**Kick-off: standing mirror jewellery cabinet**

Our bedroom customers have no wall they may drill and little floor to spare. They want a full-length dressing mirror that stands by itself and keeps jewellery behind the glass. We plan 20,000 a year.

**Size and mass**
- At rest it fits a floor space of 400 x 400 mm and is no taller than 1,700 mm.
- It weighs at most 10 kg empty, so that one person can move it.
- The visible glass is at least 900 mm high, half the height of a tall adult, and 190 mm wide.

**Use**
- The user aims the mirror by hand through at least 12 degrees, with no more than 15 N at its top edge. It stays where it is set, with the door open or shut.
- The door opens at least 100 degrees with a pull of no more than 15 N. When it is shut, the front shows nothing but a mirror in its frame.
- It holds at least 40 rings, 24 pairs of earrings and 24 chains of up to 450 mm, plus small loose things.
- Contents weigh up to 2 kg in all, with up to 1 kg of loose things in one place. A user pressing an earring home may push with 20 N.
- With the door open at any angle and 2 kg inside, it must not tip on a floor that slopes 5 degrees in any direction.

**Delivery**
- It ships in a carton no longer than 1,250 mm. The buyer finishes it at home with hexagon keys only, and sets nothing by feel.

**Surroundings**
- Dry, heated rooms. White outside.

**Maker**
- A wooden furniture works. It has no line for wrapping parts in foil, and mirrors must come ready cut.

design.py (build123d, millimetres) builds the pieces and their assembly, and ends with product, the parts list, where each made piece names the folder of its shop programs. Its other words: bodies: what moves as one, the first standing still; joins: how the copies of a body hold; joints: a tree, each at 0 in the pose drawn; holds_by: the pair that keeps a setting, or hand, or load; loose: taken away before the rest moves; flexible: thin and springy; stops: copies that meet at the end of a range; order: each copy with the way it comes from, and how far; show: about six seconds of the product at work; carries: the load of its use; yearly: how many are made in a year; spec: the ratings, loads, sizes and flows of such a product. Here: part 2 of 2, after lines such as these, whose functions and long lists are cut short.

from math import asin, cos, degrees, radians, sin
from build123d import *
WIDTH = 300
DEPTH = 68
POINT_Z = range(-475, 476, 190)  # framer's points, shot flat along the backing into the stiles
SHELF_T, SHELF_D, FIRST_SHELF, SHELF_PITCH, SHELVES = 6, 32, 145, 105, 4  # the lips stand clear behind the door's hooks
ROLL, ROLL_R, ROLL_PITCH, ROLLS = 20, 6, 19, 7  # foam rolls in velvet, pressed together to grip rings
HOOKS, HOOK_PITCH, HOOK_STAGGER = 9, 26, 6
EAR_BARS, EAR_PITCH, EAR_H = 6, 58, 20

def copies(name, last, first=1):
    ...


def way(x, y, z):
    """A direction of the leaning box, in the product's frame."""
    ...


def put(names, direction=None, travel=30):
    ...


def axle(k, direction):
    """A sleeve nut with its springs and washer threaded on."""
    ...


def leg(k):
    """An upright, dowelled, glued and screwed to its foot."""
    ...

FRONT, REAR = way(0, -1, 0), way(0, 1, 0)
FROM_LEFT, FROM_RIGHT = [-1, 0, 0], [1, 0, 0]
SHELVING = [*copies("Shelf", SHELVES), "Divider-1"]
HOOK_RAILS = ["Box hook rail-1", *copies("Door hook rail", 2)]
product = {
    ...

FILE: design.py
    "order": [
        {"group": "box", "steps": [
            put("Hinge side-1"), put("Pivot bush-1", FROM_RIGHT), put("Friction washer-1", FROM_LEFT),
            put(copies("End wall", 2), FROM_RIGHT),
            {"group": "back", "steps": [
                put("Back panel-1"), put("Box lining-1", FRONT), put("Box hook rail-1", FRONT),
                put(copies("Rail screw", 2), REAR), put(copies("Hook", HOOKS), FRONT)]},
            put("@back", FROM_RIGHT, WIDTH), put(SHELVING, FROM_RIGHT, WIDTH), put(copies("Shelf lip", SHELVES + 1), FROM_RIGHT, WIDTH),
            {"group": "catch side", "steps": [
                put("Catch side-1"), put("Pivot bush-2", FROM_LEFT), put("Friction washer-2", FROM_RIGHT),
                put(["Catch housing-1", "Catch magnet-1"], FROM_LEFT), put(copies("Catch screw", 2), FROM_LEFT)]},
            put("@catch side", FROM_RIGHT),
            put(copies("Tray lining", SHELVES + 1), way(0, 0, 1)),
            *[step for k in range(1, ROLLS + 1) for step in (
                {"group": f"roll {k}", "steps": [put(f"Ring roll-{k}"), put(f"Roll cover-{k}", FRONT)]}, put(f"@roll {k}", FRONT, DEPTH))],
            axle(1, FROM_LEFT), put("@axle 1", FROM_RIGHT, 40), axle(2, FROM_RIGHT), put("@axle 2", FROM_LEFT, 40),
            put(copies("Wall leaf", 3), FRONT), put(copies("Hinge screw", 9), FROM_RIGHT)]},
        {"group": "door", "steps": [
            put("Hinge stile-1"), put(copies("Dowel", 4, 3), way(1, 0, -1)), put("Door rail-1", way(1, 0, -1)),
            put(copies("Dowel", 2), way(1, 0, 1)), put(copies("Dowel", 6, 5), way(1, 0, 1)),
            {"group": "corner", "steps": [
                put("Catch stile-1"), put(copies("Dowel", 8, 7), way(-1, 0, 1)), put("Door rail-2", way(-1, 0, 1))]},
            put("@corner", way(1, 0, 1)),
            put("Mirror-1", REAR), put("Mirror backing-1", REAR),
            put(copies("Frame point", len(POINT_Z)), FROM_RIGHT), put(copies("Frame point", 2 * len(POINT_Z), len(POINT_Z) + 1), FROM_LEFT),
            put("Door lining-1", REAR),
            put([*copies("Door hook rail", 2), *copies("Batten", 2), "Strike plate-1"], REAR),
            put([*copies("Strip screw", 8), *copies("Strike screw", 2)], REAR),
            put(copies("Earring bar", EAR_BARS), REAR), put(copies("Hook", 3 * HOOKS, HOOKS + 1), REAR),
            put(copies("Door leaf", 3), REAR), put(copies("Hinge screw", 15, 10), REAR)]},
        leg(1), leg(2),
        put("@box"), put("@door", FRONT, 100), put(copies("Hinge pin", 3), way(0, 0, 1), 60),
        # The buyer lays the cabinet on its carton and slips the legs onto the axles that stand out of its sides
        put("@leg 1", FROM_LEFT), put("Pivot spacer-1", FROM_LEFT), put("Pivot bolt-1", FROM_LEFT),
        put(["Crossbar-1", "Stop bar-1"], REAR, 60), put(copies("Bar screw", 2), FROM_LEFT, 60),
        put("@leg 2", FROM_RIGHT), put("Pivot spacer-2", FROM_RIGHT), put("Pivot bolt-2", FROM_RIGHT),
        put(copies("Bar screw", 4, 3), FROM_RIGHT, 60),
        put(copies("Tilt peg", 2), [0, 1, 0]),
    ],
    "show": [
        {"move": {"tilt": 15}, "seconds": 1}, {"move": {"tilt": 0}, "seconds": 1},
        {"move": {"door": 120}, "seconds": 2}, {"move": {"door": 120}, "seconds": 0.8}, {"move": {"door": 0}, "seconds": 1.5},
    ],
    "carries": [{"on": copies("Shelf", SHELVES), "newtons": 14}, {"on": HOOK_RAILS, "newtons": 6}],
    "spec": {"size": [396, 396, 1530], "grams": 9400,
             "loads": [{"on": "Shelf-2", "newtons": 10}, {"on": "Earring bar-3", "newtons": 20, "way": FRONT}]},
}
